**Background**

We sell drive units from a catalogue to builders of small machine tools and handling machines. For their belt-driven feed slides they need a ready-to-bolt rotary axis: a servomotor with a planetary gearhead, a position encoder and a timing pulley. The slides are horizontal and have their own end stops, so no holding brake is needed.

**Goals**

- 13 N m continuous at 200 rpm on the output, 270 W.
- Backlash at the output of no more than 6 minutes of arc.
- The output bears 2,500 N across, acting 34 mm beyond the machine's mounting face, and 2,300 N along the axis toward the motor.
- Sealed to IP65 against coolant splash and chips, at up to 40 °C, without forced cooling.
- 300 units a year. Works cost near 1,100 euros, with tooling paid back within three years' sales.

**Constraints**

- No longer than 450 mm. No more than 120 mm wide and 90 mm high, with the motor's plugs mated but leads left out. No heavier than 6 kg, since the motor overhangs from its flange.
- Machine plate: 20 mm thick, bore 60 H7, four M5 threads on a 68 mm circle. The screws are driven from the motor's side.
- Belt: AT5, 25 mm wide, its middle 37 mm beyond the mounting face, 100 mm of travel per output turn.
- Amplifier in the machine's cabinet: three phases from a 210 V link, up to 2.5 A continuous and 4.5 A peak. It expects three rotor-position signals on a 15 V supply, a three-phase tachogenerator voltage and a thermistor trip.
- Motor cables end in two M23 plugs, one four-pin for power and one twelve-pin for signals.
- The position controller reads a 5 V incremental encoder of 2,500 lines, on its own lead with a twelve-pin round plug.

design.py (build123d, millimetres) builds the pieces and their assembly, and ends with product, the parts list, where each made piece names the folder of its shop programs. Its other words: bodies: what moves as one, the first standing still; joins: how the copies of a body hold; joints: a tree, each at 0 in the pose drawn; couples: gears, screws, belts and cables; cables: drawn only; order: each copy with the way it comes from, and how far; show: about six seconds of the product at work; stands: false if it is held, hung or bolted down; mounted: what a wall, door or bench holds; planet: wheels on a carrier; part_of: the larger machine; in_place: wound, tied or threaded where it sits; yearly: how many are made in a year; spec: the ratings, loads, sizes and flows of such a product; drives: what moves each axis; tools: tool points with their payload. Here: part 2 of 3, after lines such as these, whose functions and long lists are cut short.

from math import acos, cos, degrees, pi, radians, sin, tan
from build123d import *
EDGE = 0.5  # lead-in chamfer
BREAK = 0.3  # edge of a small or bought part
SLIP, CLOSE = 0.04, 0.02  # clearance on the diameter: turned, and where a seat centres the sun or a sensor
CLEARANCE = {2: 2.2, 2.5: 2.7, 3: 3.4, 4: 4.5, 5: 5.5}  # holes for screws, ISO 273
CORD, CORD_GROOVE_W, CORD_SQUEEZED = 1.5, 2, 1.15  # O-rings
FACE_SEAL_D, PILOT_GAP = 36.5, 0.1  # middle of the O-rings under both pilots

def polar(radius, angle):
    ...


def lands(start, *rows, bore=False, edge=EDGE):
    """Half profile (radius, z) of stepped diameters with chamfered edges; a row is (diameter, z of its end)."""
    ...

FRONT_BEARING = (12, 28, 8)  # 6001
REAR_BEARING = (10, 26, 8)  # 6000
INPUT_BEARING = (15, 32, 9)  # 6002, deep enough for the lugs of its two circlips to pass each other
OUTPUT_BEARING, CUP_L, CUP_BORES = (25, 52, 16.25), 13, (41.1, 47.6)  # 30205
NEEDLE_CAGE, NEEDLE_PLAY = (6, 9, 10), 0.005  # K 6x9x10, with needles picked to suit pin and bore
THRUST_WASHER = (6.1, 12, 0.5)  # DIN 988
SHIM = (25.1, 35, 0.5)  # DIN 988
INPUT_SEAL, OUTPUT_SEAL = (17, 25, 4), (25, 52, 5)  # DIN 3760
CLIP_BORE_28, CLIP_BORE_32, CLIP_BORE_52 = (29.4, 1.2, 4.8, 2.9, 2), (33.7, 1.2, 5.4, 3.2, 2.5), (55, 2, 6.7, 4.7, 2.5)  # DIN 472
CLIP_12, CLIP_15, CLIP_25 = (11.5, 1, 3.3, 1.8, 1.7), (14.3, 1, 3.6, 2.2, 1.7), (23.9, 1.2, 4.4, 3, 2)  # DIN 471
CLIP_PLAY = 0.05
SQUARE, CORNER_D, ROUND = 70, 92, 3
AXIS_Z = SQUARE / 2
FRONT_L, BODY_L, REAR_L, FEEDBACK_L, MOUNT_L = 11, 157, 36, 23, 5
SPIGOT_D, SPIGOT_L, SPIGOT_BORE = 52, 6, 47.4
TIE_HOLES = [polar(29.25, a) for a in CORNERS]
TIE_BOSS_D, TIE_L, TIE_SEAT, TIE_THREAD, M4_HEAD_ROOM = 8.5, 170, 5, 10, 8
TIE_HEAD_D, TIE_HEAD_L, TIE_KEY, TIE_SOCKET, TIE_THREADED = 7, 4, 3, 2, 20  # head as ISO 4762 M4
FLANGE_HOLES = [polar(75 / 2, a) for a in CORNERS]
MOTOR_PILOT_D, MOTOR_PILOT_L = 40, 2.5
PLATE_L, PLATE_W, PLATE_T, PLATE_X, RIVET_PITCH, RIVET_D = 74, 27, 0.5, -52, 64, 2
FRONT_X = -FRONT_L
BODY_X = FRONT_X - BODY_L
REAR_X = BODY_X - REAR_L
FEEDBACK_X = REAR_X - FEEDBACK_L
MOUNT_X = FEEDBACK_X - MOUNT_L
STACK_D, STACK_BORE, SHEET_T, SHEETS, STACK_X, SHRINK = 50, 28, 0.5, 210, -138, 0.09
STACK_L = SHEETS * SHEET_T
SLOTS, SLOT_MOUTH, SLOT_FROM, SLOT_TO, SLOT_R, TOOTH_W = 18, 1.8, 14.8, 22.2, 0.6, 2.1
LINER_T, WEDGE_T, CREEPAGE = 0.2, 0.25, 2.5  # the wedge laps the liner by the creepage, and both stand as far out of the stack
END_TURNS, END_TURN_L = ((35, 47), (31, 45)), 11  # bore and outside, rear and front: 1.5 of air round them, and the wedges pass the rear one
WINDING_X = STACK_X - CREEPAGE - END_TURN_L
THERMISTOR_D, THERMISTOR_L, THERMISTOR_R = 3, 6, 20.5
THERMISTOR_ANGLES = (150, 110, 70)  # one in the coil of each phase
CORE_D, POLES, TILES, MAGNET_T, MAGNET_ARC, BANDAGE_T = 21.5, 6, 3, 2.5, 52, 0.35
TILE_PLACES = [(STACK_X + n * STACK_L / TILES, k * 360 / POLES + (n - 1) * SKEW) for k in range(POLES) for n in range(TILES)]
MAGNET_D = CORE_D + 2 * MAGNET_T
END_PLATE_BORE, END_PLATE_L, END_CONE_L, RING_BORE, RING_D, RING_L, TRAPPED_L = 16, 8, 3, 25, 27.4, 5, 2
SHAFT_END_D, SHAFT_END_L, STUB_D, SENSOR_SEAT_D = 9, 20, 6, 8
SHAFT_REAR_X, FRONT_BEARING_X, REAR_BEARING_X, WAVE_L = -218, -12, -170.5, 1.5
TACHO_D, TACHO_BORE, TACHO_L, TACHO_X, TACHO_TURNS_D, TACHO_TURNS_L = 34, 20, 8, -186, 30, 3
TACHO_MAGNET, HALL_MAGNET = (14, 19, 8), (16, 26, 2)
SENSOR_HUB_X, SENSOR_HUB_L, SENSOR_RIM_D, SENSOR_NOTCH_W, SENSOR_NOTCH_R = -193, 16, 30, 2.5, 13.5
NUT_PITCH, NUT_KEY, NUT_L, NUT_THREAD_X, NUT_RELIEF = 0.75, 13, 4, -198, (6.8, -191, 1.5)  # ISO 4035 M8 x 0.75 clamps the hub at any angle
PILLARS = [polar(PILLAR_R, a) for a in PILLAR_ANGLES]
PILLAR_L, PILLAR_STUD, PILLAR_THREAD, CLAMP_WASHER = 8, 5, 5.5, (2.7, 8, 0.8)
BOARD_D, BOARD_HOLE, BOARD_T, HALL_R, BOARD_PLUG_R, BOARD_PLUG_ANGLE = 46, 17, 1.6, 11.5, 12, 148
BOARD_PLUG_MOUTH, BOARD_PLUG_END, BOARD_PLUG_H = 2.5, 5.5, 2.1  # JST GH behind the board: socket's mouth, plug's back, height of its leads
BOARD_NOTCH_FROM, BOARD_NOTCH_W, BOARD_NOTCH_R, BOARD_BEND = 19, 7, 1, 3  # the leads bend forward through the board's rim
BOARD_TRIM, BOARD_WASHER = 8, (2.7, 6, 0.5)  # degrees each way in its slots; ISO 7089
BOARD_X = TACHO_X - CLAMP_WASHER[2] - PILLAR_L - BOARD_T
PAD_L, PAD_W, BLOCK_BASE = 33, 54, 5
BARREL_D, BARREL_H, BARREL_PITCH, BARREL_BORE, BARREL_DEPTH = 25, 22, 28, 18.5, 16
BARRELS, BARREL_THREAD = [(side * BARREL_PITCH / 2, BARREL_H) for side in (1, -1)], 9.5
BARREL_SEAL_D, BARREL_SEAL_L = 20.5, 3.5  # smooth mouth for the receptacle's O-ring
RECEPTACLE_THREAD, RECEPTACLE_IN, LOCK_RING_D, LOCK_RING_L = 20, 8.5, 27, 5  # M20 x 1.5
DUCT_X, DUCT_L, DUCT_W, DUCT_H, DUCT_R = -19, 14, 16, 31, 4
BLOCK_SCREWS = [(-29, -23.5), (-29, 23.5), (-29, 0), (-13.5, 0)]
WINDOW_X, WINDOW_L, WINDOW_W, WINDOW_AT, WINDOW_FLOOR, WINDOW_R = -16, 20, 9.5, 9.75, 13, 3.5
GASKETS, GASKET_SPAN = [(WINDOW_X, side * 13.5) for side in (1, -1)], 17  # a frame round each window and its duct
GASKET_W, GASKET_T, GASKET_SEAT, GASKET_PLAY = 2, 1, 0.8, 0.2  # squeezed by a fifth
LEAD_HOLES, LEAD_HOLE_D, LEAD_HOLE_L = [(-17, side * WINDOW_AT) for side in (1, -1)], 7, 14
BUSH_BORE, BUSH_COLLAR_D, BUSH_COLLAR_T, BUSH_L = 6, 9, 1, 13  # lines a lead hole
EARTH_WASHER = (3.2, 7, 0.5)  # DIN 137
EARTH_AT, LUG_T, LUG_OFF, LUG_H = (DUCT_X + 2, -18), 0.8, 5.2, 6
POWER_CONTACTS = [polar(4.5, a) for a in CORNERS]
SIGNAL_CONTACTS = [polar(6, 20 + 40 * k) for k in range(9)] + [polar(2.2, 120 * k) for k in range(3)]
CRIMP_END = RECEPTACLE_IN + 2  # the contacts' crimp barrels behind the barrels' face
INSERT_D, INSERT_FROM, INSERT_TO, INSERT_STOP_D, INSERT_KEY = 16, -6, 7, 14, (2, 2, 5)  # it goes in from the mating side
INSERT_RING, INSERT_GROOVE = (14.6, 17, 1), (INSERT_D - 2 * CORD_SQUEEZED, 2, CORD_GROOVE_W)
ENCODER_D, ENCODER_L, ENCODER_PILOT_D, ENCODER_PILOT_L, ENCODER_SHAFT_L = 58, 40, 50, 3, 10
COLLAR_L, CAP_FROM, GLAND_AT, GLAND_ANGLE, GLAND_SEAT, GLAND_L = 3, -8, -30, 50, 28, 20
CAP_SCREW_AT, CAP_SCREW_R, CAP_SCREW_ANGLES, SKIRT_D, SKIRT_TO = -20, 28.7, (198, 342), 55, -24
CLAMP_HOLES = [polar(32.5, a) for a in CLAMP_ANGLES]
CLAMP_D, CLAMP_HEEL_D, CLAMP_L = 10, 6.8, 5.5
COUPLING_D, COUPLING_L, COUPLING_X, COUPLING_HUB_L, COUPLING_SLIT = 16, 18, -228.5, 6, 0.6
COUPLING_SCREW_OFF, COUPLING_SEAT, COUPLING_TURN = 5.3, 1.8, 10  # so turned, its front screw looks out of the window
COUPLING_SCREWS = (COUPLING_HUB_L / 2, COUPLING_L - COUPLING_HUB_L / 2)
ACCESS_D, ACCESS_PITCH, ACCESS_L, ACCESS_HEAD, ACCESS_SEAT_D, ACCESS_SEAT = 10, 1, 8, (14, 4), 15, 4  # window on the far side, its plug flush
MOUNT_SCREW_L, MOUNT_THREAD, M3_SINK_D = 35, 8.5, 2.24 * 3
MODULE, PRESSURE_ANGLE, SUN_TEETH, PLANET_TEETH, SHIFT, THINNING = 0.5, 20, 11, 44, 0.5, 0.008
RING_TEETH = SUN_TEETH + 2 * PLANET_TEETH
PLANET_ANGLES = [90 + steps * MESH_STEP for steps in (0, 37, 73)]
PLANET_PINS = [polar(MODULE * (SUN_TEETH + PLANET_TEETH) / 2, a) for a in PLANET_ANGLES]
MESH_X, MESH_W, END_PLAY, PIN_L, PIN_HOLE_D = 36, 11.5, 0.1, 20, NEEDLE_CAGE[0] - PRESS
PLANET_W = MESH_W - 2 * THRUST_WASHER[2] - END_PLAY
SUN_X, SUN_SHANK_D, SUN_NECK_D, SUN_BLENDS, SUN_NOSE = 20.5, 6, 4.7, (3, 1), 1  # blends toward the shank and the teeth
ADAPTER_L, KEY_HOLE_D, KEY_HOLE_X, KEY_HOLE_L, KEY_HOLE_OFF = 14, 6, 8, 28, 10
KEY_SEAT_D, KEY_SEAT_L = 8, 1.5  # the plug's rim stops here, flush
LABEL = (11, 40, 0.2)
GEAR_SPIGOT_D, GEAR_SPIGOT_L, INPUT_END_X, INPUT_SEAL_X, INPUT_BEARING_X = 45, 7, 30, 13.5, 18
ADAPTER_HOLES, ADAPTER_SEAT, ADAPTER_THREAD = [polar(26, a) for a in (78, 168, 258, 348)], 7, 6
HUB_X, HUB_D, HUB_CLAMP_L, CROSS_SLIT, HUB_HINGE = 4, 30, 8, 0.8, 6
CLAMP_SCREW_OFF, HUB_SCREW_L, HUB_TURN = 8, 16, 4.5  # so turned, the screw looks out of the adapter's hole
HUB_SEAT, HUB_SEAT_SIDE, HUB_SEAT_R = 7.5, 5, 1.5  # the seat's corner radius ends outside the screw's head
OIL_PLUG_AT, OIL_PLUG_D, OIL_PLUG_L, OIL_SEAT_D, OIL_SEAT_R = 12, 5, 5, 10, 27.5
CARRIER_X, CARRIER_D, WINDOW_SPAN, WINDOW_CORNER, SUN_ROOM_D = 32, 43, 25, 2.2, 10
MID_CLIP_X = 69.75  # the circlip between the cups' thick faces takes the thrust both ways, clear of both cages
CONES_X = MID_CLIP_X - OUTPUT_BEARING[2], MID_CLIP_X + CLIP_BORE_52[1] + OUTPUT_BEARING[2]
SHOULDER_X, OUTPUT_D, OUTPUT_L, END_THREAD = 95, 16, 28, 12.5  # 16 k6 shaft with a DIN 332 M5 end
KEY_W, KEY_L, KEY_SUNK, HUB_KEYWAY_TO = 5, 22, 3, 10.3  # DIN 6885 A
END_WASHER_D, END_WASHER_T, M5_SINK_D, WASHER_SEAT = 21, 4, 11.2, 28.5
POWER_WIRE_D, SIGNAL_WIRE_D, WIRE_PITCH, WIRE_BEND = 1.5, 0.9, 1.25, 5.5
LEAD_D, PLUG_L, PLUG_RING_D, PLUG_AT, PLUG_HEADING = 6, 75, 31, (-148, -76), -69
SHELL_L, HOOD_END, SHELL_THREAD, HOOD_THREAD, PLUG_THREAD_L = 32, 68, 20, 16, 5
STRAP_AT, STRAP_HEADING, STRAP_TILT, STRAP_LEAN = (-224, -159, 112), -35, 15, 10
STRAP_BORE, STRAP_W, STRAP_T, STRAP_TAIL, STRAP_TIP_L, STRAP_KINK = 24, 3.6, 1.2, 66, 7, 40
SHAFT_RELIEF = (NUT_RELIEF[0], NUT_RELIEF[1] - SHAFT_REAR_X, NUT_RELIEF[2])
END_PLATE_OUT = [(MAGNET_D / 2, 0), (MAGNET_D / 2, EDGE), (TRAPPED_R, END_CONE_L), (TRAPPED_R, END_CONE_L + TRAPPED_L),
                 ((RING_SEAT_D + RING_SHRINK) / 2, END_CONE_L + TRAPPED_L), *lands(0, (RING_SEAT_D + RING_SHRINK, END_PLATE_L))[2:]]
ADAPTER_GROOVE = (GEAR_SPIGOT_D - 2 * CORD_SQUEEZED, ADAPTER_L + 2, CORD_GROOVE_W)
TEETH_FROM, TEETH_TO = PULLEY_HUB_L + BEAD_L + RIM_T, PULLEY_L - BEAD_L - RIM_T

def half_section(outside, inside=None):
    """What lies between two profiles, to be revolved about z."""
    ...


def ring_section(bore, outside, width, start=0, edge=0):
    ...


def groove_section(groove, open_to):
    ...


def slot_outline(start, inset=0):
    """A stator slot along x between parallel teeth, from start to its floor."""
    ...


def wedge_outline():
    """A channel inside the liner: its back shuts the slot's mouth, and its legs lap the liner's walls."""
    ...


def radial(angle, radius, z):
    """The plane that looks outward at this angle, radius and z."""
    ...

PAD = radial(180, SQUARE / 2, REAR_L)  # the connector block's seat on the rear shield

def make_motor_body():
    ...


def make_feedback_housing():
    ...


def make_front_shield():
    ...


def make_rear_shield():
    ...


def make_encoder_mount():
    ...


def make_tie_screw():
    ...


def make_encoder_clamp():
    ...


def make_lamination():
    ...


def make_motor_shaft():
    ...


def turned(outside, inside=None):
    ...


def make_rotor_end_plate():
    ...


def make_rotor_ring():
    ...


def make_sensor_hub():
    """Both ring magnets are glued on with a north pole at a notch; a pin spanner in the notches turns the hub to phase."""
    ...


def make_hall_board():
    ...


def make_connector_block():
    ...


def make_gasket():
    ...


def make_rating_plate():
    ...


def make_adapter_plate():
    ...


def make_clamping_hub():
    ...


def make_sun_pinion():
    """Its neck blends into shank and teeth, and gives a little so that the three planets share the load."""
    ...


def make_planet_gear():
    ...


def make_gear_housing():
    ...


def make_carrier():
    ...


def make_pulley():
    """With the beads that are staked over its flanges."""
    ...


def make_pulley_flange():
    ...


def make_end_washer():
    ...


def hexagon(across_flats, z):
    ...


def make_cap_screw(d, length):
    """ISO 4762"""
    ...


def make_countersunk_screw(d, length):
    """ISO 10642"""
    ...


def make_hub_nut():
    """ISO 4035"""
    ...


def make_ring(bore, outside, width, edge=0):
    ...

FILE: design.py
def make_ball_bearing(bore, outside, width):
    """The inner ring, and the outer ring with its row of balls and its seals."""
    depth, middle = (outside - bore) / 2, (outside + bore) / 4
    with BuildPart() as inner:
        revolve(ring_section(bore, bore + 0.64 * depth, width, edge=BREAK), Axis.Z)
        with Locations((0, 0, width / 2)):
            Torus(middle, 0.3 * depth + 0.02, mode=Mode.SUBTRACT)
    with BuildPart() as outer:
        revolve(ring_section(bore + 0.64 * depth + 0.1, outside, width, edge=BREAK), Axis.Z)
        revolve(ring_section(bore, outside - 0.64 * depth, width - 1.6, 0.8), Axis.Z, mode=Mode.SUBTRACT)
        for z in (0, width - BREAK):  # the seals lie below the faces
            revolve(ring_section(bore, outside - 0.64 * depth, BREAK, z), Axis.Z, mode=Mode.SUBTRACT)
        with Locations((0, 0, width / 2)):
            Torus(middle, 0.3 * depth)
    return inner.part, outer.part


def make_bearing_cone():
    """With its rollers and cage; the large end is at z = 0."""
    bore, _, width = OUTPUT_BEARING
    small, large = (d / 2 - CLIP_PLAY for d in CUP_BORES)
    cage_r, cage_end = large - 0.75, width - 1.5
    return turned([(19, 0), (19, 1.5), (cage_r, 1.5), (cage_r, width - CUP_L + 3), (small + 0.375, cage_end), (16, cage_end), (16, width)],
                  lands(0, (bore, width), bore=True))


def make_bearing_cup():
    _, outside, width = OUTPUT_BEARING
    return turned(lands(width - CUP_L, (outside, width), edge=BREAK), [(CUP_BORES[1] / 2, width - CUP_L), (CUP_BORES[0] / 2, width)])


def make_lip_seal(bore, outside, width):
    """Its open side, toward the oil, is at z = 0."""
    lip, case = bore / 2, outside / 2
    inside = [(case - 1.2, 0), (case - 1.2, width - 1.5), (lip + 1.6, width - 1.5), (lip + 1.6, 0.6), (lip + 0.5, 0.6),
              (lip, 1.2), (lip, 1.6), (lip + 0.6, width - 1), (lip + 0.6, width)]
    return turned(lands(0, (outside, width), edge=BREAK), inside)


def make_circlip(groove_d, thickness, lug, back, hole, in_bore=False):
    """As it sits in its groove: it tapers from its back to the two lugs."""
    way, groove_r, eye_r = (-1 if in_bore else 1), groove_d / 2, hole / 2 + 0.7
    eye_at, gap = groove_r + way * (lug - eye_r), (2 * hole if in_bore else 1)
    eye_y = gap / 2 + eye_r
    eye_x = (eye_at ** 2 - eye_y ** 2) ** 0.5
    with BuildSketch() as free_edge:
        with Locations((-way * back / 4, 0)):
            Circle(groove_r + way * 0.75 * back)
        with Locations(*[(eye_x - way * (lug - eye_r), side * eye_y) for side in (1, -1)]):
            SlotOverall(2 * lug, 2 * eye_r, mode=Mode.SUBTRACT if in_bore else Mode.ADD)
    with BuildSketch() as groove:
        Circle(groove_r)
    outside, inside = (groove, free_edge) if in_bore else (free_edge, groove)
    with BuildPart() as clip:
        with BuildSketch():
            add(outside.sketch)
            add(inside.sketch, mode=Mode.SUBTRACT)
            Rectangle(groove_d, gap + 0.2, align=(Align.MIN, Align.CENTER), mode=Mode.SUBTRACT)
            with Locations((eye_x, eye_y), (eye_x, -eye_y)):
                Circle(hole / 2, mode=Mode.SUBTRACT)
        extrude(amount=thickness)
    return clip.part


def make_wave_spring():
    """Three waves of 0.3 strip, as fitted."""
    rims = [Edge.make_spline([Vector(*polar(r, a), (WAVE_L - 0.3) * (1 + cos(radians(3 * a))) / 2) for a in range(0, 360, 15)], periodic=True)
            for r in (10.5, 12.7)]
    with BuildPart() as spring:
        add(Solid.extrude(Face.make_surface_from_curves(*rims), (0, 0, 0.3)))
    return spring.part


def make_o_ring(middle_d):
    with BuildPart() as ring:
        Torus(middle_d / 2, CORD / 2)
    return ring.part


def make_planet_pin():
    return turned(lands(0, (NEEDLE_CAGE[0], PIN_L)))


def make_key():
    with BuildPart() as key:
        with BuildSketch():
            SlotOverall(KEY_L, KEY_W)
        extrude(amount=KEY_W)
    return key.part


def make_drive_rivet():
    """ISO 8746"""
    with BuildPart() as rivet:
        with BuildSketch(Plane.XZ):
            with BuildLine():
                Polyline((0, 1.2), (0, -3), (RIVET_D / 2, -3), (RIVET_D / 2, 0), (1.8, 0))
                RadiusArc((0, 1.2), (1.8, 0), 2)
            make_face()
        revolve(axis=Axis.Z)
    return rivet.part


def make_oil_plug():
    with BuildPart() as plug:
        revolve(half_section(lands(-OIL_PLUG_L, (OIL_PLUG_D, 0), (8, 2), edge=BREAK)), Axis.Z)
        extrude(hexagon(2.5, 2), -2.5, mode=Mode.SUBTRACT)
    return plug.part


def make_access_plug():
    with BuildPart() as plug:
        revolve(half_section(lands(-ACCESS_L, (ACCESS_D, 0), ACCESS_HEAD)), Axis.Z)
        extrude(hexagon(5, ACCESS_HEAD[1]), -5, mode=Mode.SUBTRACT)
    return plug.part


def make_hole_plug():
    """Its soft skirt is larger than the hole; its rim stops in the seat, and has a notch to prise it out by."""
    with BuildPart() as plug:
        revolve(half_section(lands(-6, (KEY_HOLE_D + 0.6, -KEY_SEAT_L), (KEY_SEAT_D - 0.2, 0), edge=BREAK)), Axis.Z)
        with Locations((0, 0, -KEY_SEAT_L - 0.5)):
            Cylinder(KEY_HOLE_D / 2 - 1, 6, align=(Align.CENTER, Align.CENTER, Align.MAX), mode=Mode.SUBTRACT)
        with Locations((KEY_SEAT_D / 2, 0, 0)):
            Box(1.4, 2.5, 2 * KEY_SEAT_L, mode=Mode.SUBTRACT)
    return plug.part


def make_label():
    with BuildPart() as label:
        with BuildSketch():
            RectangleRounded(*LABEL[:2], 1)
        extrude(amount=LABEL[2])
    return label.part


def make_pillar():
    with BuildPart() as pillar:
        extrude(hexagon(4, 0), PILLAR_L)
        Cylinder(2.5 / 2, PILLAR_STUD, align=(Align.CENTER, Align.CENTER, Align.MAX))
        with Locations((0, 0, PILLAR_L)):
            Hole(2.5 / 2, PILLAR_THREAD)
    return pillar.part


def make_earth_lug():
    with BuildPart() as lug:
        revolve(ring_section(3.2, 5.6, LUG_T), Axis.Z)
        with Locations((0, 3.5, 0)):
            Box(2.6, 3, LUG_T, align=(Align.CENTER, Align.CENTER, Align.MIN))
        with Locations((0, LUG_OFF, 0)):
            Cylinder(1.4, LUG_H, align=(Align.CENTER, Align.CENTER, Align.MIN))
    return lug.part


# Windings, magnets and insulation
def make_winding():
    with BuildSketch() as conductors:
        add(slot_outline(SLOT_FROM + WEDGE_T, LINER_T))
        add(wedge_outline(), mode=Mode.SUBTRACT)
    with BuildPart() as winding:
        with BuildSketch(Plane.XY.offset(-CREEPAGE)):
            with PolarLocations(0, SLOTS):
                add(conductors.sketch)
        extrude(amount=STACK_L + 2 * CREEPAGE)
        for (bore, outside), z in zip(END_TURNS, (WINDING_X - STACK_X, STACK_L + CREEPAGE)):
            revolve(ring_section(bore, outside, END_TURN_L, z), Axis.Z)
        ends = winding.edges().group_by(Axis.Z)
        fillet(ends[0] + ends[-1], 1)
        with BuildSketch(Plane.XY.offset(WINDING_X - STACK_X)):
            with Locations(*[polar(THERMISTOR_R, a) for a in THERMISTOR_ANGLES]):
                Circle(THERMISTOR_D / 2 + CLOSE)
        extrude(amount=THERMISTOR_L, mode=Mode.SUBTRACT)
    return winding.part


def make_slot_liner():
    with BuildPart() as liner:
        with BuildSketch():
            add(slot_outline(SLOT_FROM))
            add(slot_outline(SLOT_FROM - WEDGE_T, LINER_T), mode=Mode.SUBTRACT)
        extrude(amount=STACK_L + 2 * CREEPAGE)
    return liner.part


def make_slot_wedge():
    with BuildPart() as wedge:
        extrude(wedge_outline(), STACK_L + 2 * CREEPAGE, dir=(0, 0, 1))
    return wedge.part


def make_thermistor():
    return turned(lands(0, (THERMISTOR_D, THERMISTOR_L), edge=BREAK))


def make_lead_bush():
    return turned(lands(-BUSH_L, (LEAD_HOLE_D + 0.2, 0), (BUSH_COLLAR_D, BUSH_COLLAR_T), edge=BREAK), lands(-BUSH_L, (BUSH_BORE, BUSH_COLLAR_T), edge=0))


def make_magnet():
    with BuildPart() as magnet:
        revolve(ring_section(CORE_D + SLIP, MAGNET_D, STACK_L / TILES), Axis.Z, MAGNET_ARC)
    return magnet.part


def make_bandage():
    end = END_PLATE_OUT[1:4]
    inside = [(r, -z) for r, z in end[::-1]] + [(r, STACK_L + z) for r, z in end]
    return turned([(r + BANDAGE_T, z) for r, z in inside], inside)


def make_tacho_stator():
    with BuildPart() as stator:
        revolve(ring_section(TACHO_BORE, TACHO_D - SLIP, TACHO_L, edge=BREAK), Axis.Z)
        with BuildSketch():
            with PolarLocations(TACHO_BORE / 2, SLOTS):
                Rectangle(2, 1)
        extrude(amount=TACHO_L, mode=Mode.SUBTRACT)
        revolve(ring_section(23, TACHO_TURNS_D, TACHO_L + 2 * TACHO_TURNS_L, -TACHO_TURNS_L, 0.8), Axis.Z)
    return stator.part


# Encoder, coupling and connectors
def make_encoder_flange():
    outside = lands(SKIRT_TO, (SKIRT_D, CAP_FROM), (ENCODER_D, -2 * COLLAR_L), (52, -COLLAR_L), (ENCODER_D, 0),
                    (ENCODER_PILOT_D - SLIP, ENCODER_PILOT_L), edge=BREAK)
    with BuildPart() as flange:
        revolve(half_section(outside, lands(SKIRT_TO, (40, -17), (STUB_D + 0.1, ENCODER_PILOT_L), edge=0)), Axis.Z)
        revolve(ring_section(20, 40, 11, -17), Axis.Z, mode=Mode.SUBTRACT)  # room round the bearings' boss
        with Locations((15, 0, -6)):  # light source over the disc's track
            Cylinder(2.5, 12, align=(Align.CENTER, Align.CENTER, Align.MAX))
        with Locations(*[radial(a, SKIRT_D / 2, CAP_SCREW_AT) for a in CAP_SCREW_ANGLES]):
            CounterSinkHole(3 / 2, 2.2, 6, 90)
    return flange.part


def make_encoder_cap():
    with BuildPart() as cap:
        revolve(half_section(lands(-ENCODER_L, (ENCODER_D, CAP_FROM), edge=0)), Axis.Z)
        fillet(cap.edges().sort_by(Axis.Z)[0], 1.5)
        revolve(half_section(lands(2 - ENCODER_L, (50, SKIRT_TO), (SKIRT_D, CAP_FROM), edge=0)), Axis.Z, mode=Mode.SUBTRACT)
        with Locations(radial(GLAND_ANGLE, ENCODER_D / 2, GLAND_AT)):
            CounterBoreHole(12 / 2, 8.4, ENCODER_D / 2 - GLAND_SEAT, 8)
        with Locations(*[radial(a, CAP_SCREW_R, CAP_SCREW_AT) for a in CAP_SCREW_ANGLES]):
            CounterSinkHole(CLEARANCE[3] / 2, M3_SINK_D / 2, 4, 90)
    return cap.part


def make_encoder_shaft():
    """With its graduated disc."""
    return turned(lands(-21, (12, -20), (36, -19), (12, -17.1), (STUB_D, ENCODER_PILOT_L + ENCODER_SHAFT_L), edge=0))


def make_encoder_board():
    with BuildPart() as board:
        Cylinder(23, BOARD_T, align=(Align.CENTER, Align.CENTER, Align.MAX))
        with Locations((15, 0)):
            Box(6, 8, 3, align=(Align.CENTER, Align.CENTER, Align.MIN))
        with Locations(Location((*polar(8, GLAND_ANGLE), -BOARD_T), GLAND_ANGLE)):  # the lead's terminal
            Box(6, 16, 8, align=(Align.CENTER, Align.CENTER, Align.MAX))
    return board.part


def make_gland():
    with BuildPart() as gland:
        extrude(hexagon(14.5, 0), 3.5)
        extrude(hexagon(15, 4.5), 11)
        revolve(half_section([(6, -4), (6, 15.5), (7.4, 15.5), (6.6, 18), (4.5, GLAND_L)]), Axis.Z)
        Hole(LEAD_D / 2 + 0.1)
    return gland.part


def coupling_screw_seat(z):
    return Plane(origin=(COUPLING_SEAT, -COUPLING_SCREW_OFF, z), x_dir=(0, 1, 0), z_dir=(1, 0, 0))


def make_coupling():
    """A bellows between two slit hubs, each drawn shut by a screw that stays in it."""
    with BuildPart() as coupling:
        revolve(ring_section(STUB_D, COUPLING_D, COUPLING_L, edge=BREAK), Axis.Z)
        revolve(half_section(lands(COUPLING_HUB_L, (9, COUPLING_L - COUPLING_HUB_L), edge=0)), Axis.Z, mode=Mode.SUBTRACT)
        for fold in range(4):
            revolve(ring_section(11, COUPLING_D, 0.75, COUPLING_HUB_L + 1.75 * fold), Axis.Z, mode=Mode.SUBTRACT)
        for z in COUPLING_SCREWS:
            with Locations((0, 0, z)):
                Box(COUPLING_SLIT, COUPLING_D, COUPLING_HUB_L, align=(Align.CENTER, Align.MAX, Align.CENTER), mode=Mode.SUBTRACT)
            with Locations(coupling_screw_seat(z).offset(COUPLING_D / 2)):
                CounterBoreHole(CLEARANCE[2] / 2, 2.1, COUPLING_D / 2, COUPLING_D / 2 + COUPLING_SEAT)
                Hole(2 / 2, 2 * COUPLING_D)
    return coupling.part


def make_receptacle():
    """The shell, M23 x 1 outside; a shoulder and a key take the insert, and a groove its snap ring."""
    outside = lands(-RECEPTACLE_IN, (RECEPTACLE_THREAD, LOCK_RING_L + 1), (22, 9), (23, 16), (21.5, 22))
    inside = lands(-RECEPTACLE_IN, (INSERT_STOP_D, INSERT_FROM), (INSERT_D, 9), (19, 22), bore=True, edge=0)
    with BuildPart() as receptacle:
        revolve(half_section(outside, inside), Axis.Z)
        revolve(groove_section((BARREL_SEAL_D - 2 * CORD_SQUEEZED, -BARREL_SEAL_L, CORD_GROOVE_W), BARREL_D), Axis.Z, mode=Mode.SUBTRACT)
        revolve(ring_section(*INSERT_RING, INSERT_TO), Axis.Z, mode=Mode.SUBTRACT)
        with Locations((9.5, 0, 9)):  # key for the plug
            Box(2, 2, 11, align=(Align.CENTER, Align.CENTER, Align.MIN))
        with Locations((INSERT_D / 2, 0, INSERT_FROM)):
            Box(*INSERT_KEY, align=(Align.CENTER, Align.CENTER, Align.MIN))
    return receptacle.part


def make_insert(contacts, pin_d):
    """With its crimp contacts, which latch into it from behind, and a groove for its O-ring."""
    with BuildPart() as insert:
        revolve(half_section(lands(INSERT_FROM, (INSERT_D - 0.1, INSERT_TO), edge=BREAK)), Axis.Z)
        revolve(groove_section(INSERT_GROOVE, BARREL_D), Axis.Z, mode=Mode.SUBTRACT)
        with Locations((INSERT_D / 2, 0, INSERT_FROM)):
            Box(*[size + 0.1 for size in INSERT_KEY], align=(Align.CENTER, Align.CENTER, Align.MIN), mode=Mode.SUBTRACT)
        with BuildSketch(Plane.XY.offset(-CRIMP_END)):
            with Locations(*contacts):
                Circle(pin_d / 2)
        extrude(amount=CRIMP_END + 18)
    return insert.part


def make_insert_ring():
    with BuildPart() as ring:
        revolve(ring_section(*INSERT_RING), Axis.Z, 325)
    return ring.part


def make_lock_ring():
    with BuildPart() as ring:
        revolve(ring_section(RECEPTACLE_THREAD, LOCK_RING_D, LOCK_RING_L, edge=EDGE), Axis.Z)
        Box(LOCK_RING_D - 2, SQUARE, SQUARE, mode=Mode.INTERSECT)
    return ring.part

def make_plug_shell():
    outside = lands(0, (25, 3), (24, 3.6), (25, 5.4), (24, 6), (25, 14), (PLUG_RING_D, 18), (26, 22), (28, SHELL_L), edge=BREAK)
    with BuildPart() as shell:
        revolve(half_section(outside), Axis.Z)
        Hole(22 / 2, 12)
        with Locations((0, 0, SHELL_L)):
            Hole(SHELL_THREAD / 2, PLUG_THREAD_L + 1)
        with BuildSketch(Plane.XY.offset(12)):
            with Locations(*SIGNAL_CONTACTS):
                Circle(0.5)
        extrude(amount=-8)
        with BuildSketch(Plane.XY.offset(14)):  # knurl of the coupling ring
            with PolarLocations(PLUG_RING_D / 2, 60, 3):
                Rectangle(0.6, 0.6, rotation=45)
        extrude(amount=4, mode=Mode.SUBTRACT)
        with BuildSketch(Plane.XY.offset(SHELL_L)):  # spanner notches
            with PolarLocations(14, 4, 85):
                Rectangle(4, 4)
        extrude(amount=-3, mode=Mode.SUBTRACT)
        with Locations(radial(115, 25 / 2, 6.5)):  # end of the bayonet's track
            Hole(1.6, 0.8)
    return shell.part


def make_plug_hood():
    with BuildPart() as hood:
        revolve(half_section(lands(SHELL_L - PLUG_THREAD_L, (SHELL_THREAD, SHELL_L), (23, 58), (25, 62), (22, 63), (26, HOOD_END))), Axis.Z)
        Hole(HOOD_THREAD / 2, PLUG_L)
        with Locations(radial(50, 23 / 2, 42), radial(125, 23 / 2, 42)):  # holes for a pin spanner
            Hole(1.5, 1.5)
    return hood.part


def make_plug_clamp():
    middle = (HOOD_END + PLUG_L) / 2
    with BuildPart() as clamp:
        revolve(half_section(lands(HOOD_END - PLUG_THREAD_L, (HOOD_THREAD, HOOD_END), (19, PLUG_L))), Axis.Z)
        with Locations((0, 0, middle)):
            Box(21, 13, 6)
        with Locations((0, 4.8, middle), (0, -4.8, middle)):  # the saddle's screws
            Cylinder(1.5, 26, rotation=(0, 90, 0))
        with Locations(radial(90, 9.5, middle)):  # locking screw
            Cylinder(2.7, 3)
            with Locations((0, 0, 1.5)):
                Box(6, 0.8, 2, rotation=(0, 0, 40), mode=Mode.SUBTRACT)
        Hole(LEAD_D / 2, 2 * PLUG_L)
    return clamp.part


def make_cable_tie():
    with BuildPart() as tie:
        revolve(ring_section(STRAP_BORE, STRAP_BORE + 2 * STRAP_T, STRAP_W, -STRAP_W / 2), Axis.Z)
        with Locations((STRAP_BORE / 2, 0)):
            Box(4.5, 6, 6, align=(Align.MIN, Align.CENTER, Align.CENTER))
        with BuildSketch(Location((STRAP_BORE / 2 + 2, 0, 0), STRAP_KINK) * Plane.XZ.location):
            with Locations((STRAP_TAIL / 2 - STRAP_TIP_L / 2 - 1, 0)):
                Rectangle(STRAP_TAIL - STRAP_TIP_L, STRAP_W)
            with Locations((STRAP_TAIL - STRAP_TIP_L - 1, 0)):
                Ellipse(STRAP_TIP_L, STRAP_W / 2)
        extrude(amount=STRAP_T / 2, both=True)
    return tie.part


# Places
def on_axis(x, turn=0, at=(0, 0), back=False):
    """At station x, turned about the main axis and set off from it; back: the piece's z points to the encoder."""
    return Location((x, 0, AXIS_Z)) * Plane.YZ.location * Pos(*at) * Rot(0, 0, turn) * Rot(180 * back, 0, 0)


def on_pad(x=0, y=0, z=0):
    return on_axis(REAR_X) * PAD.location * Pos(x, y, z)


def on_barrel(side):
    return on_pad(0, side * BARREL_PITCH / 2, BARREL_H) * Plane.YZ.location


SPIGOT_SEALS_X = (FRONT_X - SPIGOT_L / 2, BODY_X + SPIGOT_L / 2, REAR_X - SPIGOT_L / 2, FEEDBACK_X + SPIGOT_L / 2)
PLUG_PLACE = Location((*PLUG_AT, PLUG_RING_D / 2), PLUG_HEADING) * Plane.YZ.location
COUPLING_PLACE = on_axis(COUPLING_X, COUPLING_TURN)
GLAND_PLACE = on_axis(MOUNT_X) * radial(GLAND_ANGLE, GLAND_SEAT, GLAND_AT).location

if __name__ == "__main__":
    lamination, liner, wedge, magnet = make_lamination(), make_slot_liner(), make_slot_wedge(), make_magnet()
    end_plate, rotor_ring, encoder_clamp = make_rotor_end_plate(), make_rotor_ring(), make_encoder_clamp()
    planet, pin, pulley_flange = make_planet_gear(), make_planet_pin(), make_pulley_flange()
    needle_cage = make_ring(NEEDLE_CAGE[0] + NEEDLE_PLAY, *NEEDLE_CAGE[1:], BREAK)
    thrust_washer, clamp_washer, pillar = make_ring(*THRUST_WASHER), make_ring(*CLAMP_WASHER), make_pillar()
    front_inner, front_outer = make_ball_bearing(*FRONT_BEARING)
    rear_inner, rear_outer = make_ball_bearing(*REAR_BEARING)
    input_inner, input_outer = make_ball_bearing(*INPUT_BEARING)
    cone, cup, thermistor = make_bearing_cone(), make_bearing_cup(), make_thermistor()
    receptacle, insert_ring, board_washer = make_receptacle(), make_insert_ring(), make_ring(*BOARD_WASHER)
    spigot_seal, face_seal, insert_seal = make_o_ring(SPIGOT_D - 1), make_o_ring(FACE_SEAL_D), make_o_ring(INSERT_D - 1)
    gasket, barrel_seal, lead_bush = make_gasket(), make_o_ring(BARREL_SEAL_D - 1), make_lead_bush()
    rivet, lock_ring, coupling_screw = make_drive_rivet(), make_lock_ring(), make_cap_screw(2, 6)
    tie_screw, motor_screw, m4_screw = make_tie_screw(), make_cap_screw(5, 20), make_cap_screw(4, 12)
    m3_screw, board_screw = make_cap_screw(3, 10), make_cap_screw(2.5, 6)
    mount_screw, cap_screw = make_countersunk_screw(3, MOUNT_SCREW_L), make_countersunk_screw(3, 6)

    assembly = Compound(children=[
        on_axis(BODY_X) * make_motor_body(),  # Motor body-1
        on_axis(FRONT_X) * make_front_shield(),  # Front shield-1
        on_axis(REAR_X) * make_rear_shield(),  # Rear shield-1
        on_axis(FEEDBACK_X) * make_feedback_housing(),  # Feedback housing-1
        on_axis(MOUNT_X) * make_encoder_mount(),  # Encoder mount-1
        *[on_axis(x) * spigot_seal for x in SPIGOT_SEALS_X],  # Spigot O-ring
        on_axis(MOTOR_PILOT_L + PILOT_GAP - CORD_SQUEEZED / 2) * face_seal,  # Pilot O-ring-1
        on_axis(MOUNT_X + ENCODER_PILOT_L + CORD_SQUEEZED / 2) * face_seal,  # Pilot O-ring-2
        *[on_axis(-TIE_SEAT, at=p) * tie_screw for p in TIE_HOLES],  # Tie screw
        *[on_axis(MOUNT_X, at=p, back=True) * mount_screw for p in TIE_HOLES],  # Mount screw
        on_axis(FEEDBACK_X) * radial(0, SQUARE / 2 - ACCESS_SEAT, FEEDBACK_L / 2).location * make_access_plug(),  # Access screw-1
        Location((PLATE_X, 0, SQUARE)) * make_rating_plate(),  # Rating plate-1
        *[Location((PLATE_X + side * RIVET_PITCH / 2, 0, SQUARE + PLATE_T)) * rivet for side in (-1, 1)],  # Drive rivet

        *[on_axis(STACK_X + k * SHEET_T) * lamination for k in range(SHEETS)],  # Lamination
        *[on_axis(STACK_X - CREEPAGE, k * 360 / SLOTS) * liner for k in range(SLOTS)],  # Slot liner
        *[on_axis(STACK_X - CREEPAGE, k * 360 / SLOTS) * wedge for k in range(SLOTS)],  # Slot wedge
        on_axis(STACK_X) * make_winding(),  # Stator winding-1
        *[on_axis(WINDING_X, at=polar(THERMISTOR_R, a)) * thermistor for a in THERMISTOR_ANGLES],  # Thermistor
        *[on_axis(BODY_X + SPIGOT_L, at=p) * lead_bush for p in LEAD_HOLES],  # Lead bush

        on_axis(SHAFT_REAR_X) * make_motor_shaft(),  # Motor shaft-1
        *[on_axis(x, turn) * magnet for x, turn in TILE_PLACES],  # Rotor magnet
        on_axis(STACK_X, back=True) * end_plate,  # Rotor end plate-1
        on_axis(STACK_X + STACK_L) * end_plate,  # Rotor end plate-2
        on_axis(STACK_X) * make_bandage(),  # Rotor bandage-1
        on_axis(STACK_X - END_CONE_L, back=True) * rotor_ring,  # Rotor ring-1
        on_axis(STACK_X + STACK_L + END_CONE_L) * rotor_ring,  # Rotor ring-2
        on_axis(FRONT_BEARING_X) * front_inner,  # Front bearing inner-1
        on_axis(FRONT_BEARING_X) * front_outer,  # Front bearing outer-1
        on_axis(FRONT_BEARING_X + FRONT_BEARING[2]) * make_circlip(*CLIP_BORE_28, in_bore=True),  # Bore circlip 28-1
        on_axis(FRONT_BEARING_X + FRONT_BEARING[2]) * make_circlip(*CLIP_12),  # Shaft circlip 12-1
        on_axis(REAR_BEARING_X) * rear_inner,  # Rear bearing inner-1
        on_axis(REAR_BEARING_X) * rear_outer,  # Rear bearing outer-1
        on_axis(REAR_BEARING_X - WAVE_L) * make_wave_spring(),  # Wave spring-1

        on_axis(TACHO_X) * make_tacho_stator(),  # Tacho stator-1
        on_axis(SENSOR_HUB_X) * make_sensor_hub(),  # Sensor hub-1
        on_axis(TACHO_X) * make_ring(*TACHO_MAGNET, BREAK),  # Tacho magnet-1
        on_axis(SENSOR_HUB_X) * make_ring(*HALL_MAGNET, BREAK),  # Hall magnet-1
        on_axis(SENSOR_HUB_X - NUT_L) * make_hub_nut(),  # Hub nut-1
        *[on_axis(TACHO_X, at=p, back=True) * clamp_washer for p in PILLARS],  # Clamp washer
        *[on_axis(TACHO_X - CLAMP_WASHER[2], at=p, back=True) * pillar for p in PILLARS],  # Pillar
        on_axis(BOARD_X) * make_hall_board(),  # Hall board-1
        *[on_axis(BOARD_X, at=p, back=True) * board_washer for p in PILLARS],  # Board washer
        *[on_axis(BOARD_X - BOARD_WASHER[2], at=p, back=True) * board_screw for p in PILLARS],  # Board screw

        *[on_pad(*p, (GASKET_SEAT - GASKET_T) / 2) * gasket for p in GASKETS],  # Gasket
        on_pad() * make_connector_block(),  # Connector block-1
        *[on_pad(*p, BLOCK_BASE) * m3_screw for p in BLOCK_SCREWS],  # Block screw
        on_barrel(1) * receptacle,  # Signal receptacle-1
        on_barrel(-1) * receptacle,  # Power receptacle-1
        on_barrel(1) * make_insert(SIGNAL_CONTACTS, 1),  # Signal insert-1
        on_barrel(-1) * make_insert(POWER_CONTACTS, 2),  # Power insert-1
        *[on_barrel(side) * Pos(0, 0, INSERT_TO) * insert_ring for side in (1, -1)],  # Insert ring
        *[on_barrel(side) * Pos(0, 0, INSERT_GROOVE[1] + CORD_GROOVE_W / 2) * insert_seal for side in (1, -1)],  # Insert O-ring
        *[on_barrel(side) * Rot(0, 0, 50) * lock_ring for side in (1, -1)],  # Lock ring
        *[on_barrel(side) * Pos(0, 0, CORD_GROOVE_W / 2 - BARREL_SEAL_L) * barrel_seal for side in (1, -1)],  # Receptacle O-ring
        on_pad(*EARTH_AT) * Rot(0, 0, 90) * make_earth_lug(),  # Earth lug-1
        on_pad(*EARTH_AT, LUG_T) * make_ring(*EARTH_WASHER),  # Earth washer-1
        on_pad(*EARTH_AT, LUG_T + EARTH_WASHER[2]) * make_cap_screw(3, 6),  # Earth screw-1

        COUPLING_PLACE * make_coupling(),  # Coupling-1
        *[COUPLING_PLACE * coupling_screw_seat(z).location * coupling_screw for z in COUPLING_SCREWS],  # Coupling screw
        on_axis(MOUNT_X) * make_encoder_flange(),  # Encoder flange-1
        on_axis(MOUNT_X) * make_encoder_shaft(),  # Encoder shaft-1
        on_axis(MOUNT_X + SKIRT_TO) * make_encoder_board(),  # Encoder board-1
        on_axis(MOUNT_X) * make_encoder_cap(),  # Encoder cap-1
        *[on_axis(MOUNT_X) * radial(a, CAP_SCREW_R, CAP_SCREW_AT).location * cap_screw for a in CAP_SCREW_ANGLES],  # Cap screw
        GLAND_PLACE * make_gland(),  # Gland-1
        *[on_axis(MOUNT_X, at=p, back=True) * encoder_clamp for p in CLAMP_HOLES],  # Encoder clamp
        *[on_axis(MOUNT_X - CLAMP_L, at=p, back=True) * m3_screw for p in CLAMP_HOLES],  # Clamp screw
        PLUG_PLACE * make_plug_shell(),  # Plug shell-1
        PLUG_PLACE * make_plug_hood(),  # Plug hood-1
        PLUG_PLACE * make_plug_clamp(),  # Plug clamp-1
        Location(STRAP_AT, STRAP_HEADING) * Plane.YZ.location * Rot(STRAP_TILT, 0, STRAP_LEAN) * make_cable_tie(),  # Cable tie-1

        on_axis(0) * make_adapter_plate(),  # Adapter plate-1
        *[on_axis(FRONT_X, at=p, back=True) * motor_screw for p in FLANGE_HOLES],  # Motor screw
        *[on_axis(ADAPTER_SEAT, at=p, back=True) * m4_screw for p in ADAPTER_HOLES],  # Adapter screw
        on_axis(KEY_HOLE_X, at=(0, -KEY_HOLE_OFF)) * radial(180, SQUARE / 2, 0).location * make_hole_plug(),  # Hole plug-1
        Location((ADAPTER_L / 2, 0, SQUARE)) * make_label(),  # Label-1
        on_axis(ADAPTER_GROOVE[1] + CORD_GROOVE_W / 2) * make_o_ring(GEAR_SPIGOT_D - CORD),  # Gear O-ring-1
        on_axis(HUB_X, HUB_TURN) * make_clamping_hub(),  # Clamping hub-1
        on_axis(KEY_HOLE_X, HUB_TURN) * Pos(0, -CLAMP_SCREW_OFF) * radial(180, HUB_SEAT, 0).location * make_cap_screw(4, HUB_SCREW_L),  # Hub screw-1
        on_axis(SUN_X) * make_sun_pinion(),  # Sun pinion-1
        on_axis(INPUT_SEAL_X + INPUT_SEAL[2], back=True) * make_lip_seal(*INPUT_SEAL),  # Input seal-1
        on_axis(INPUT_BEARING_X) * input_inner,  # Input bearing inner-1
        on_axis(INPUT_BEARING_X) * input_outer,  # Input bearing outer-1
        on_axis(INPUT_BEARING_X + INPUT_BEARING[2]) * make_circlip(*CLIP_BORE_32, in_bore=True),  # Bore circlip 32-1
        on_axis(INPUT_BEARING_X + INPUT_BEARING[2]) * make_circlip(*CLIP_15),  # Shaft circlip 15-1

        on_axis(ADAPTER_L) * make_gear_housing(),  # Gear housing-1
        on_axis(ADAPTER_L) * radial(90, OIL_SEAT_R, OIL_PLUG_AT).location * make_oil_plug(),  # Oil plug-1
        on_axis(CARRIER_X) * make_carrier(),  # Carrier-1
        *[on_axis(CARRIER_X, at=p) * pin for p in PLANET_PINS],  # Planet pin
        *[on_axis(MESH_X + (MESH_W - PLANET_W) / 2, a * (1 - RING_TEETH / PLANET_TEETH), p) * planet for a, p in zip(PLANET_ANGLES, PLANET_PINS)],  # Planet gear
        *[on_axis(MESH_X + (MESH_W - NEEDLE_CAGE[2]) / 2, at=p) * needle_cage for p in PLANET_PINS],  # Needle cage
        *[on_axis(x, at=p) * thrust_washer for p in PLANET_PINS for x in (MESH_X, MESH_X + MESH_W - THRUST_WASHER[2])],  # Thrust washer
        on_axis(CONES_X[0]) * cone,  # Output bearing cone-1
        on_axis(CONES_X[0]) * cup,  # Output bearing cup-1
        on_axis(MID_CLIP_X) * make_circlip(*CLIP_BORE_52, in_bore=True),  # Bore circlip 52-1
        on_axis(CONES_X[1], back=True) * cone,  # Output bearing cone-2
        on_axis(CONES_X[1], back=True) * cup,  # Output bearing cup-2
        on_axis(CONES_X[1]) * make_ring(*SHIM),  # Shim-1
        on_axis(CONES_X[1] + SHIM[2]) * make_circlip(*CLIP_25),  # Shaft circlip 25-1
        on_axis(SHOULDER_X - OUTPUT_SEAL[2]) * make_lip_seal(*OUTPUT_SEAL),  # Output seal-1
        Location((SHOULDER_X + OUTPUT_L / 2, 0, AXIS_Z + OUTPUT_D / 2 - KEY_SUNK)) * make_key(),  # Key-1
        on_axis(SHOULDER_X, 90) * make_pulley(),  # Pulley-1
        on_axis(SHOULDER_X + TEETH_FROM, back=True) * pulley_flange,  # Pulley flange-1
        on_axis(SHOULDER_X + TEETH_TO) * pulley_flange,  # Pulley flange-2
        on_axis(SHOULDER_X + WASHER_SEAT) * make_end_washer(),  # End washer-1
        on_axis(SHOULDER_X + WASHER_SEAT + END_WASHER_T) * make_countersunk_screw(5, 16),  # End screw-1
    ])


# Leads
def way_point(place, way=(0, 0, 1)):
    """A cable's point at the origin of a place, running along one of its directions."""
    heading = (place * Pos(*way)).position - place.position
    return ["frame", list(place.position), list(heading.normalized())]


def threaded(points):
    """Cable points, each running the way from the one before it to the one after it; the first and the last only steer."""
    points = [Vector(p) for p in points]
    return [["frame", list(p), list((after - before).normalized())] for before, p, after in zip(points, points[1:], points[2:])]


COIL = [
    (-257, 36, 83), (-245, 37, 94), (-228, 33, 108), (-211, 27, 121), (-206, 13, 134), (-212, -5, 141), (-229, -28, 142),
    (-242, -50, 140), (-248, -73, 135), (-249, -96, 128), (-243, -116, 117), (-232, -134, 113), (-217, -154, 115),
    (-205, -161, 113), (-184, -162, 106), (-161, -155, 100), (-139, -139, 94), (-121, -114, 88), (-114, -84, 84), (-121, -56, 82),
    (-146, -42, 84), (-175, -47, 90), (-201, -69, 98), (-221, -104, 110), (-227, -135, 123), (-222, -157, 121),
    (-205, -172, 112), (-188, -185, 94), (-178, -202, 93), (-173, -214, 107), (-173, -212, 128), (-171, -194, 143), (-157, -164, 143),
    (-145, -130, 142), (-143, -97, 138), (-154, -69, 133), (-173, -56, 128), (-198, -58, 124), (-219, -76, 121), (-232, -102, 119),
    (-235, -136, 122), (-227, -162, 120),
    (-215, -183, 114), (-195, -196, 114), (-168, -201, 110), (-138, -194, 106), (-108, -178, 103), (-84, -152, 102), (-73, -119, 102),
    (-77, -86, 103), (-93, -63, 106), (-121, -51, 110), (-156, -56, 117), (-190, -73, 126), (-216, -95, 133), (-233, -119, 137),
    (-242, -141, 124), (-231, -164, 113),
    (-223, -181, 110), (-221, -198, 109), (-227, -215, 110), (-246, -229, 113), (-269, -236, 118), (-291, -234, 123), (-310, -224, 128),
    (-322, -205, 132), (-325, -180, 134), (-319, -155, 134), (-307, -136, 132), (-287, -125, 127), (-262, -125, 119), (-241, -137, 114),
    (-224, -159, 113),
    (-205, -171, 102), (-189, -182, 86), (-185, -197, 75), (-194, -211, 63), (-217, -223, 52), (-246, -231, 48), (-275, -229, 50),
    (-297, -219, 56), (-308, -204, 66), (-307, -188, 76), (-295, -173, 86), (-274, -163, 95), (-249, -158, 102), (-230, -163, 106),
    (-211, -173, 98), (-190, -175, 72), (-179, -169, 40), (-189, -149, 12), (-216, -121, 4), (-246, -94, 8), (-267, -82, 30),
    (-274, -87, 62), (-263, -106, 90), (-242, -130, 103), (-218, -154, 107),
    (-201, -162, 98), (-181, -161, 69), (-165, -142, 38), (-162, -105, 12), (-180, -69, 4), (-207, -50, 5), (-234, -52, 18),
    (-255, -71, 42), (-264, -97, 68), (-256, -122, 86), (-240, -142, 98), (-223, -158, 103),
    (-202, -168, 94), (-176, -175, 78), (-149, -180, 56), (-129, -177, 33), (-120, -163, 20),
]
GLAND_MOUTH, PLUG_MOUTH = GLAND_PLACE * Pos(0, 0, GLAND_L), PLUG_PLACE * Pos(0, 0, PLUG_L)
ENCODER_LEAD = [way_point(GLAND_PLACE * Pos(0, 0, 11 - GLAND_SEAT)), way_point(GLAND_MOUTH),
                *threaded([GLAND_MOUTH.position, *COIL, PLUG_MOUTH.position]),
                way_point(PLUG_MOUTH, (0, 0, -1)), way_point(PLUG_PLACE * Pos(0, 0, SHELL_L - PLUG_THREAD_L - 1), (0, 0, -1))]
AFT, FORE = (-1, 0, 0), (1, 0, 0)


def to_contact(x, y, side, contact, bend):
    """From a window at x, y up through the hood to a contact's crimp barrel."""
    pin_y, pin_z = side * BARREL_PITCH / 2 + contact[0], BARREL_H + contact[1]
    return [way_point(on_pad(x, y)), way_point(on_pad(x, pin_y, pin_z - bend)), way_point(on_pad(x + bend, pin_y, pin_z), FORE),
            way_point(on_pad(-CRIMP_END, pin_y, pin_z), FORE)]


def from_winding(at):
    """A lead leaves the rear end winding at this place."""
    return way_point(on_axis(WINDING_X, at=at), (0, 0, -1))


def through_wall(side, offset, x, contact):
    """Through the bearing wall, at an offset from its hole's middle, and out through the window at x."""
    y, z = side * WINDOW_AT + offset[0], offset[1] - LEAD_HOLES[0][0] - SQUARE / 2
    return [way_point(on_pad(SPIGOT_L + BUSH_COLLAR_T, y, z), AFT), way_point(on_pad(x + WIRE_BEND, y, z), AFT),
            way_point(on_pad(x, y, z + WIRE_BEND)), *to_contact(x, y, side, contact, WIRE_BEND)]


def bead_lead(angle, side):
    """Where one of a thermistor bead's two leads leaves it."""
    return polar(THERMISTOR_R, angle + side * degrees(WIRE_PITCH / 2 / THERMISTOR_R))


def over_winding(angle, radius, way):
    """A lead runs round behind the end winding."""
    return way_point(on_axis(WINDING_X - WIRE_BEND, angle) * Pos(radius, 0), (0, way, 0))


def from_tacho(k, contact):
    x, y = TACHO_X - TACHO_TURNS_L / 2 - BODY_X, WINDOW_AT + (k - 2.5) * WIRE_PITCH
    return [way_point(on_pad(x, y, (TACHO_TURNS_D ** 2 / 4 - y ** 2) ** 0.5 - SQUARE / 2)), *to_contact(x, y, 1, contact, WIRE_BEND + 1)]


def from_hall_board(k, contact):
    """Out of the plug behind the board, forward through its notch, and out through the window."""
    pin = on_axis(BOARD_X, BOARD_PLUG_ANGLE) * Pos(BOARD_PLUG_R, (2 - k) * WIRE_PITCH, -BOARD_PLUG_H)
    notch = pin * Pos(BOARD_PLUG_END + BOARD_BEND, 0, BOARD_BEND)
    x, y, z = (on_pad().inverse() * notch).position + Vector(BOARD_BEND, 0, BOARD_BEND)
    return [*[way_point(pin * Pos(along, 0), (1, 0, 0)) for along in (BOARD_PLUG_MOUTH, BOARD_PLUG_END)], way_point(notch),
            way_point(on_pad(x, y, z)), *to_contact(x, y, 1, contact, WIRE_BEND + 2)]


PINS = sorted(SIGNAL_CONTACTS, key=lambda contact: contact[1])  # the nearest to the motor first
EARTH_PIN = POWER_CONTACTS[1]
PHASE_LEADS = [[from_winding((LEAD_HOLES[1][0] + 0.4 * z - 0.5, LEAD_HOLES[1][1] + 0.4 * y - 0.5)), *through_wall(-1, (0.4 * y, -0.4 * z), DUCT_X - 0.4 * z, (y, z))]
               for y, z in POWER_CONTACTS if (y, z) != EARTH_PIN]
EARTH_LEAD = [way_point(on_pad(EARTH_AT[0] - LUG_OFF, EARTH_AT[1], LUG_H)), *to_contact(EARTH_AT[0] - LUG_OFF, 0, -1, EARTH_PIN, WIRE_BEND)[1:]]
THERMISTOR_STARTS = [[from_winding(bead_lead(THERMISTOR_ANGLES[0], 1))],
                     [from_winding(bead_lead(THERMISTOR_ANGLES[-1], -1)), *[over_winding(a, THERMISTOR_R + 2, 1) for a in (85, 110, 130)]]]
THERMISTOR_LEADS = [
    *[start + through_wall(1, ((k - 0.5) * WIRE_PITCH, 0), DUCT_X + 2.5, pin) for k, (start, pin) in enumerate(zip(THERMISTOR_STARTS, sorted(PINS[:2])))],
    *[[from_winding(bead_lead(a, -1)), over_winding((a + b) / 2, THERMISTOR_R, -1), way_point(on_axis(WINDING_X, at=bead_lead(b, 1)))]
      for a, b in zip(THERMISTOR_ANGLES, THERMISTOR_ANGLES[1:])]]
TACHO_LEADS = [from_tacho(k, pin) for k, pin in enumerate(sorted(PINS[2:6]))]
HALL_LEADS = [from_hall_board(k, pin) for k, pin in enumerate(sorted(PINS[7:]))]

FRONT, REAR, TOP, BELOW, SIDE = [1, 0, 0], [-1, 0, 0], [0, 0, 1], [0, 0, -1], [0, -1, 0]
GREY, BLACK = "#b4b8ac paint", "blackened steel"
ENCODER = "incremental encoder, 58 synchro flange, 5 V 0.6 W, 2500 lines"
PLUG = "12-pin round cable plug with coupling ring and cable clamp"
TAPERED = "tapered roller bearing 30205, 25 x 52 x 16.25"


def copies(name, count):
    return [f"{name}-{k + 1}" for k in range(count)]


def made(folder, material, finish, **more):
    return {"folder": folder, "material": material, "finish": finish, **more}


def bought(name, material, finish, **more):
    return {"bought": name, "material": material, "finish": finish, **more}


def thread(male, d, pitch, start, end, at=(0, 0)):
    return {"male": male, "d": d, "pitch": pitch, "from": [*at, start], "to": [*at, end]}


def put(names, way=None, travel=0):
    step = {"put": [names] if isinstance(names, str) else names}
    return {**step, "from": way, "travel": travel} if way else step


def outward(angle):
    return [0, *polar(1, angle)]


RECEPTACLE_THREADS = [thread(True, RECEPTACLE_THREAD, 1.5, *span) for span in ((LOCK_RING_L + 1, CORD_GROOVE_W - BARREL_SEAL_L), (-BARREL_SEAL_L, -RECEPTACLE_IN))]

product = {
    "name": "Servomotor with planetary gearhead",
    "yearly": 300,
    "pieces": {
        "Motor body": made("motor_body", "aluminium 6063-T6", GREY),
        "Front shield": made("front_shield", "aluminium 6061-T6", GREY),
        "Rear shield": made("rear_shield", "aluminium 6061-T6", GREY, threads=[thread(False, 4, 0.7, REAR_L, REAR_L - TIE_THREAD, p) for p in TIE_HOLES]),
        "Feedback housing": made("feedback_housing", "aluminium 6063-T6", GREY),
        "Encoder mount": made("encoder_mount", "aluminium 6061-T6", GREY),
        "Tie screw": made("tie_screw", "bolt steel 23MnB4", BLACK, threads=[thread(True, 4, 0.7, TIE_THREADED - TIE_L, -TIE_L)]),
        "Encoder clamp": made("encoder_clamp", "free-cutting steel 11SMnPb30", BLACK),
        "Rating plate": made("rating_plate", "aluminium 5052-H32", "aluminium"),
        "Lamination": made("lamination", "electrical steel M400-50A", "steel"),  # EN 10106; the strip comes insulated on both faces
        "Motor shaft": made("motor_shaft", "steel C45", "steel", threads=[thread(True, SENSOR_SEAT_D, NUT_PITCH, SHAFT_RELIEF[1], NUT_THREAD_X - SHAFT_REAR_X)]),
        "Rotor end plate": made("rotor_end_plate", "stainless steel 303", "stainless steel"),
        "Rotor ring": made("rotor_ring", "stainless steel 303", "stainless steel"),
        "Sensor hub": made("sensor_hub", "free-cutting steel 11SMnPb30", "steel"),
        "Hall board": made("hall_board", "FR4", "green plastic"),
        "Connector block": made("connector_block", "aluminium A356", GREY,
                                threads=[{"male": False, "d": RECEPTACLE_THREAD, "pitch": 1.5, "from": [-BARREL_SEAL_L, y, z], "to": [-BARREL_THREAD, y, z]}
                                         for y, z in BARRELS]),
        "Gasket": made("gasket", "rubber FKM", "black rubber"),
        "Adapter plate": made("adapter_plate", "aluminium 6061-T6", GREY),
        "Clamping hub": made("clamping_hub", "alloy steel 42CrMo4", "steel"),
        "Sun pinion": made("sun_pinion", "case-hardening steel 16MnCr5", "steel"),
        "Planet gear": made("planet_gear", "case-hardening steel 16MnCr5", "steel"),
        "Gear housing": made("gear_housing", "alloy steel 42CrMo4", BLACK),
        "Carrier": made("carrier", "alloy steel 42CrMo4", "steel"),
        "Pulley": made("pulley", "steel C45", "#6e6c68 steel", set=True),
        "Pulley flange": made("pulley_flange", "free-cutting steel 11SMnPb30", BLACK),
        "End washer": made("end_washer", "free-cutting steel 11SMnPb30", BLACK),

        # 66 wires a slot give 0.76 N m/A: 1.44 N m and 185 V at 2000 rpm and 1.9 A, with 49 W lost hot; they are drawn as one solid
        "Stator winding": bought("enamelled copper wire 0.5, class F, wound as a three-phase motor winding 210 V 1.9 A", "copper", "copper", grams=300),
        "Slot liner": bought("aramid paper slot liner 0.2", "card", "#e8dcb0 plastic", flexible=True),

        "Slot wedge": bought("formed aramid paper slot wedge 0.25", "card", "white plastic", flexible=True),
        "Thermistor": bought("bead of a triple PTC thermistor 155 C, DIN 44082", "PBT-GF30", "blue plastic"),
        "Lead bush": bought("silicone sleeve grommet for a 7 hole", "silicone", "#b5482a rubber"),
        "Rotor magnet": bought("samarium-cobalt arc magnet 35 x 2.5", "steel", "dark grey paint", grams=8),
        "Rotor bandage": bought("glass-fibre banding tape with epoxy", "resin", "#c9b56a plastic", grams=6),
        "Tacho stator": bought("frameless brushless tachogenerator stator 34 x 8, three phases", "steel", "copper", grams=40),
        "Tacho magnet": bought("six-pole ring magnet 14 x 19 x 8", "steel", "dark grey paint", grams=8),
        "Hall magnet": bought("six-pole ring magnet 16 x 26 x 2", "steel", "dark grey paint", grams=4),
        "Front bearing inner": bought("sealed ball bearing 6001-2RS, 12 x 28 x 8", "steel", "steel"),
        "Front bearing outer": bought("sealed ball bearing 6001-2RS, 12 x 28 x 8", "steel", "steel"),
        "Rear bearing inner": bought("sealed ball bearing 6000-2RS, 10 x 26 x 8", "steel", "steel"),
        "Rear bearing outer": bought("sealed ball bearing 6000-2RS, 10 x 26 x 8", "steel", "steel"),
        "Input bearing inner": bought("sealed ball bearing 6002-2RS C3, 15 x 32 x 9", "steel", "steel"),
        "Input bearing outer": bought("sealed ball bearing 6002-2RS C3, 15 x 32 x 9", "steel", "steel"),
        "Output bearing cone": bought(f"cone of a {TAPERED}", "steel", "steel", grams=96),
        "Output bearing cup": bought(f"cup of a {TAPERED}", "steel", "steel", grams=54),
        "Needle cage": bought("needle roller bearing cage K 6 x 9 x 10", "steel", "steel", grams=2),
        "Planet pin": bought("hardened dowel pin ISO 8734 6 m6 x 20", "steel", "steel"),
        "Thrust washer": bought("hardened shim washer DIN 988 6 x 12 x 0.5", "steel", "steel"),  # picked to set the end play
        "Shim": bought("shim washer DIN 988 25 x 35 x 0.5", "steel", "steel"),  # picked by thickness to preload the output bearings
        "Wave spring": bought("wave spring washer for a 26 bearing, 2.5 free, 60 N at 1.5", "spring steel", BLACK, flexible=True),
        "Bore circlip 28": bought("circlip DIN 472 28 x 1.2", "spring steel", BLACK, flexible=True),
        "Bore circlip 32": bought("circlip DIN 472 32 x 1.2", "spring steel", BLACK, flexible=True),
        "Bore circlip 52": bought("circlip DIN 472 52 x 2", "spring steel", BLACK, flexible=True),
        "Shaft circlip 12": bought("circlip DIN 471 12 x 1", "spring steel", BLACK, flexible=True),
        "Shaft circlip 15": bought("circlip DIN 471 15 x 1", "spring steel", BLACK, flexible=True),
        "Shaft circlip 25": bought("circlip DIN 471 25 x 1.2", "spring steel", BLACK, flexible=True),
        "Input seal": bought("radial shaft seal 17 x 25 x 4, FKM", "rubber FKM", "#8a3b22 rubber"),
        "Output seal": bought("radial shaft seal 25 x 52 x 5, FKM", "rubber FKM", "#8a3b22 rubber"),
        "Spigot O-ring": {"bought": "ORING 49.5x1.5", "material": "rubber FKM"},
        "Pilot O-ring": {"bought": "ORING 35x1.5", "material": "rubber FKM"},
        "Gear O-ring": {"bought": "ORING 42x1.5", "material": "rubber NBR"},
        "Receptacle O-ring": {"bought": "ORING 18x1.5", "material": "rubber FKM"},
        "Insert O-ring": {"bought": "ORING 13.5x1.5", "material": "rubber FKM"},
        "Motor screw": {"bought": "ISO4762 M5x20", "finish": BLACK},
        "Adapter screw": {"bought": "ISO4762 M4x12"},
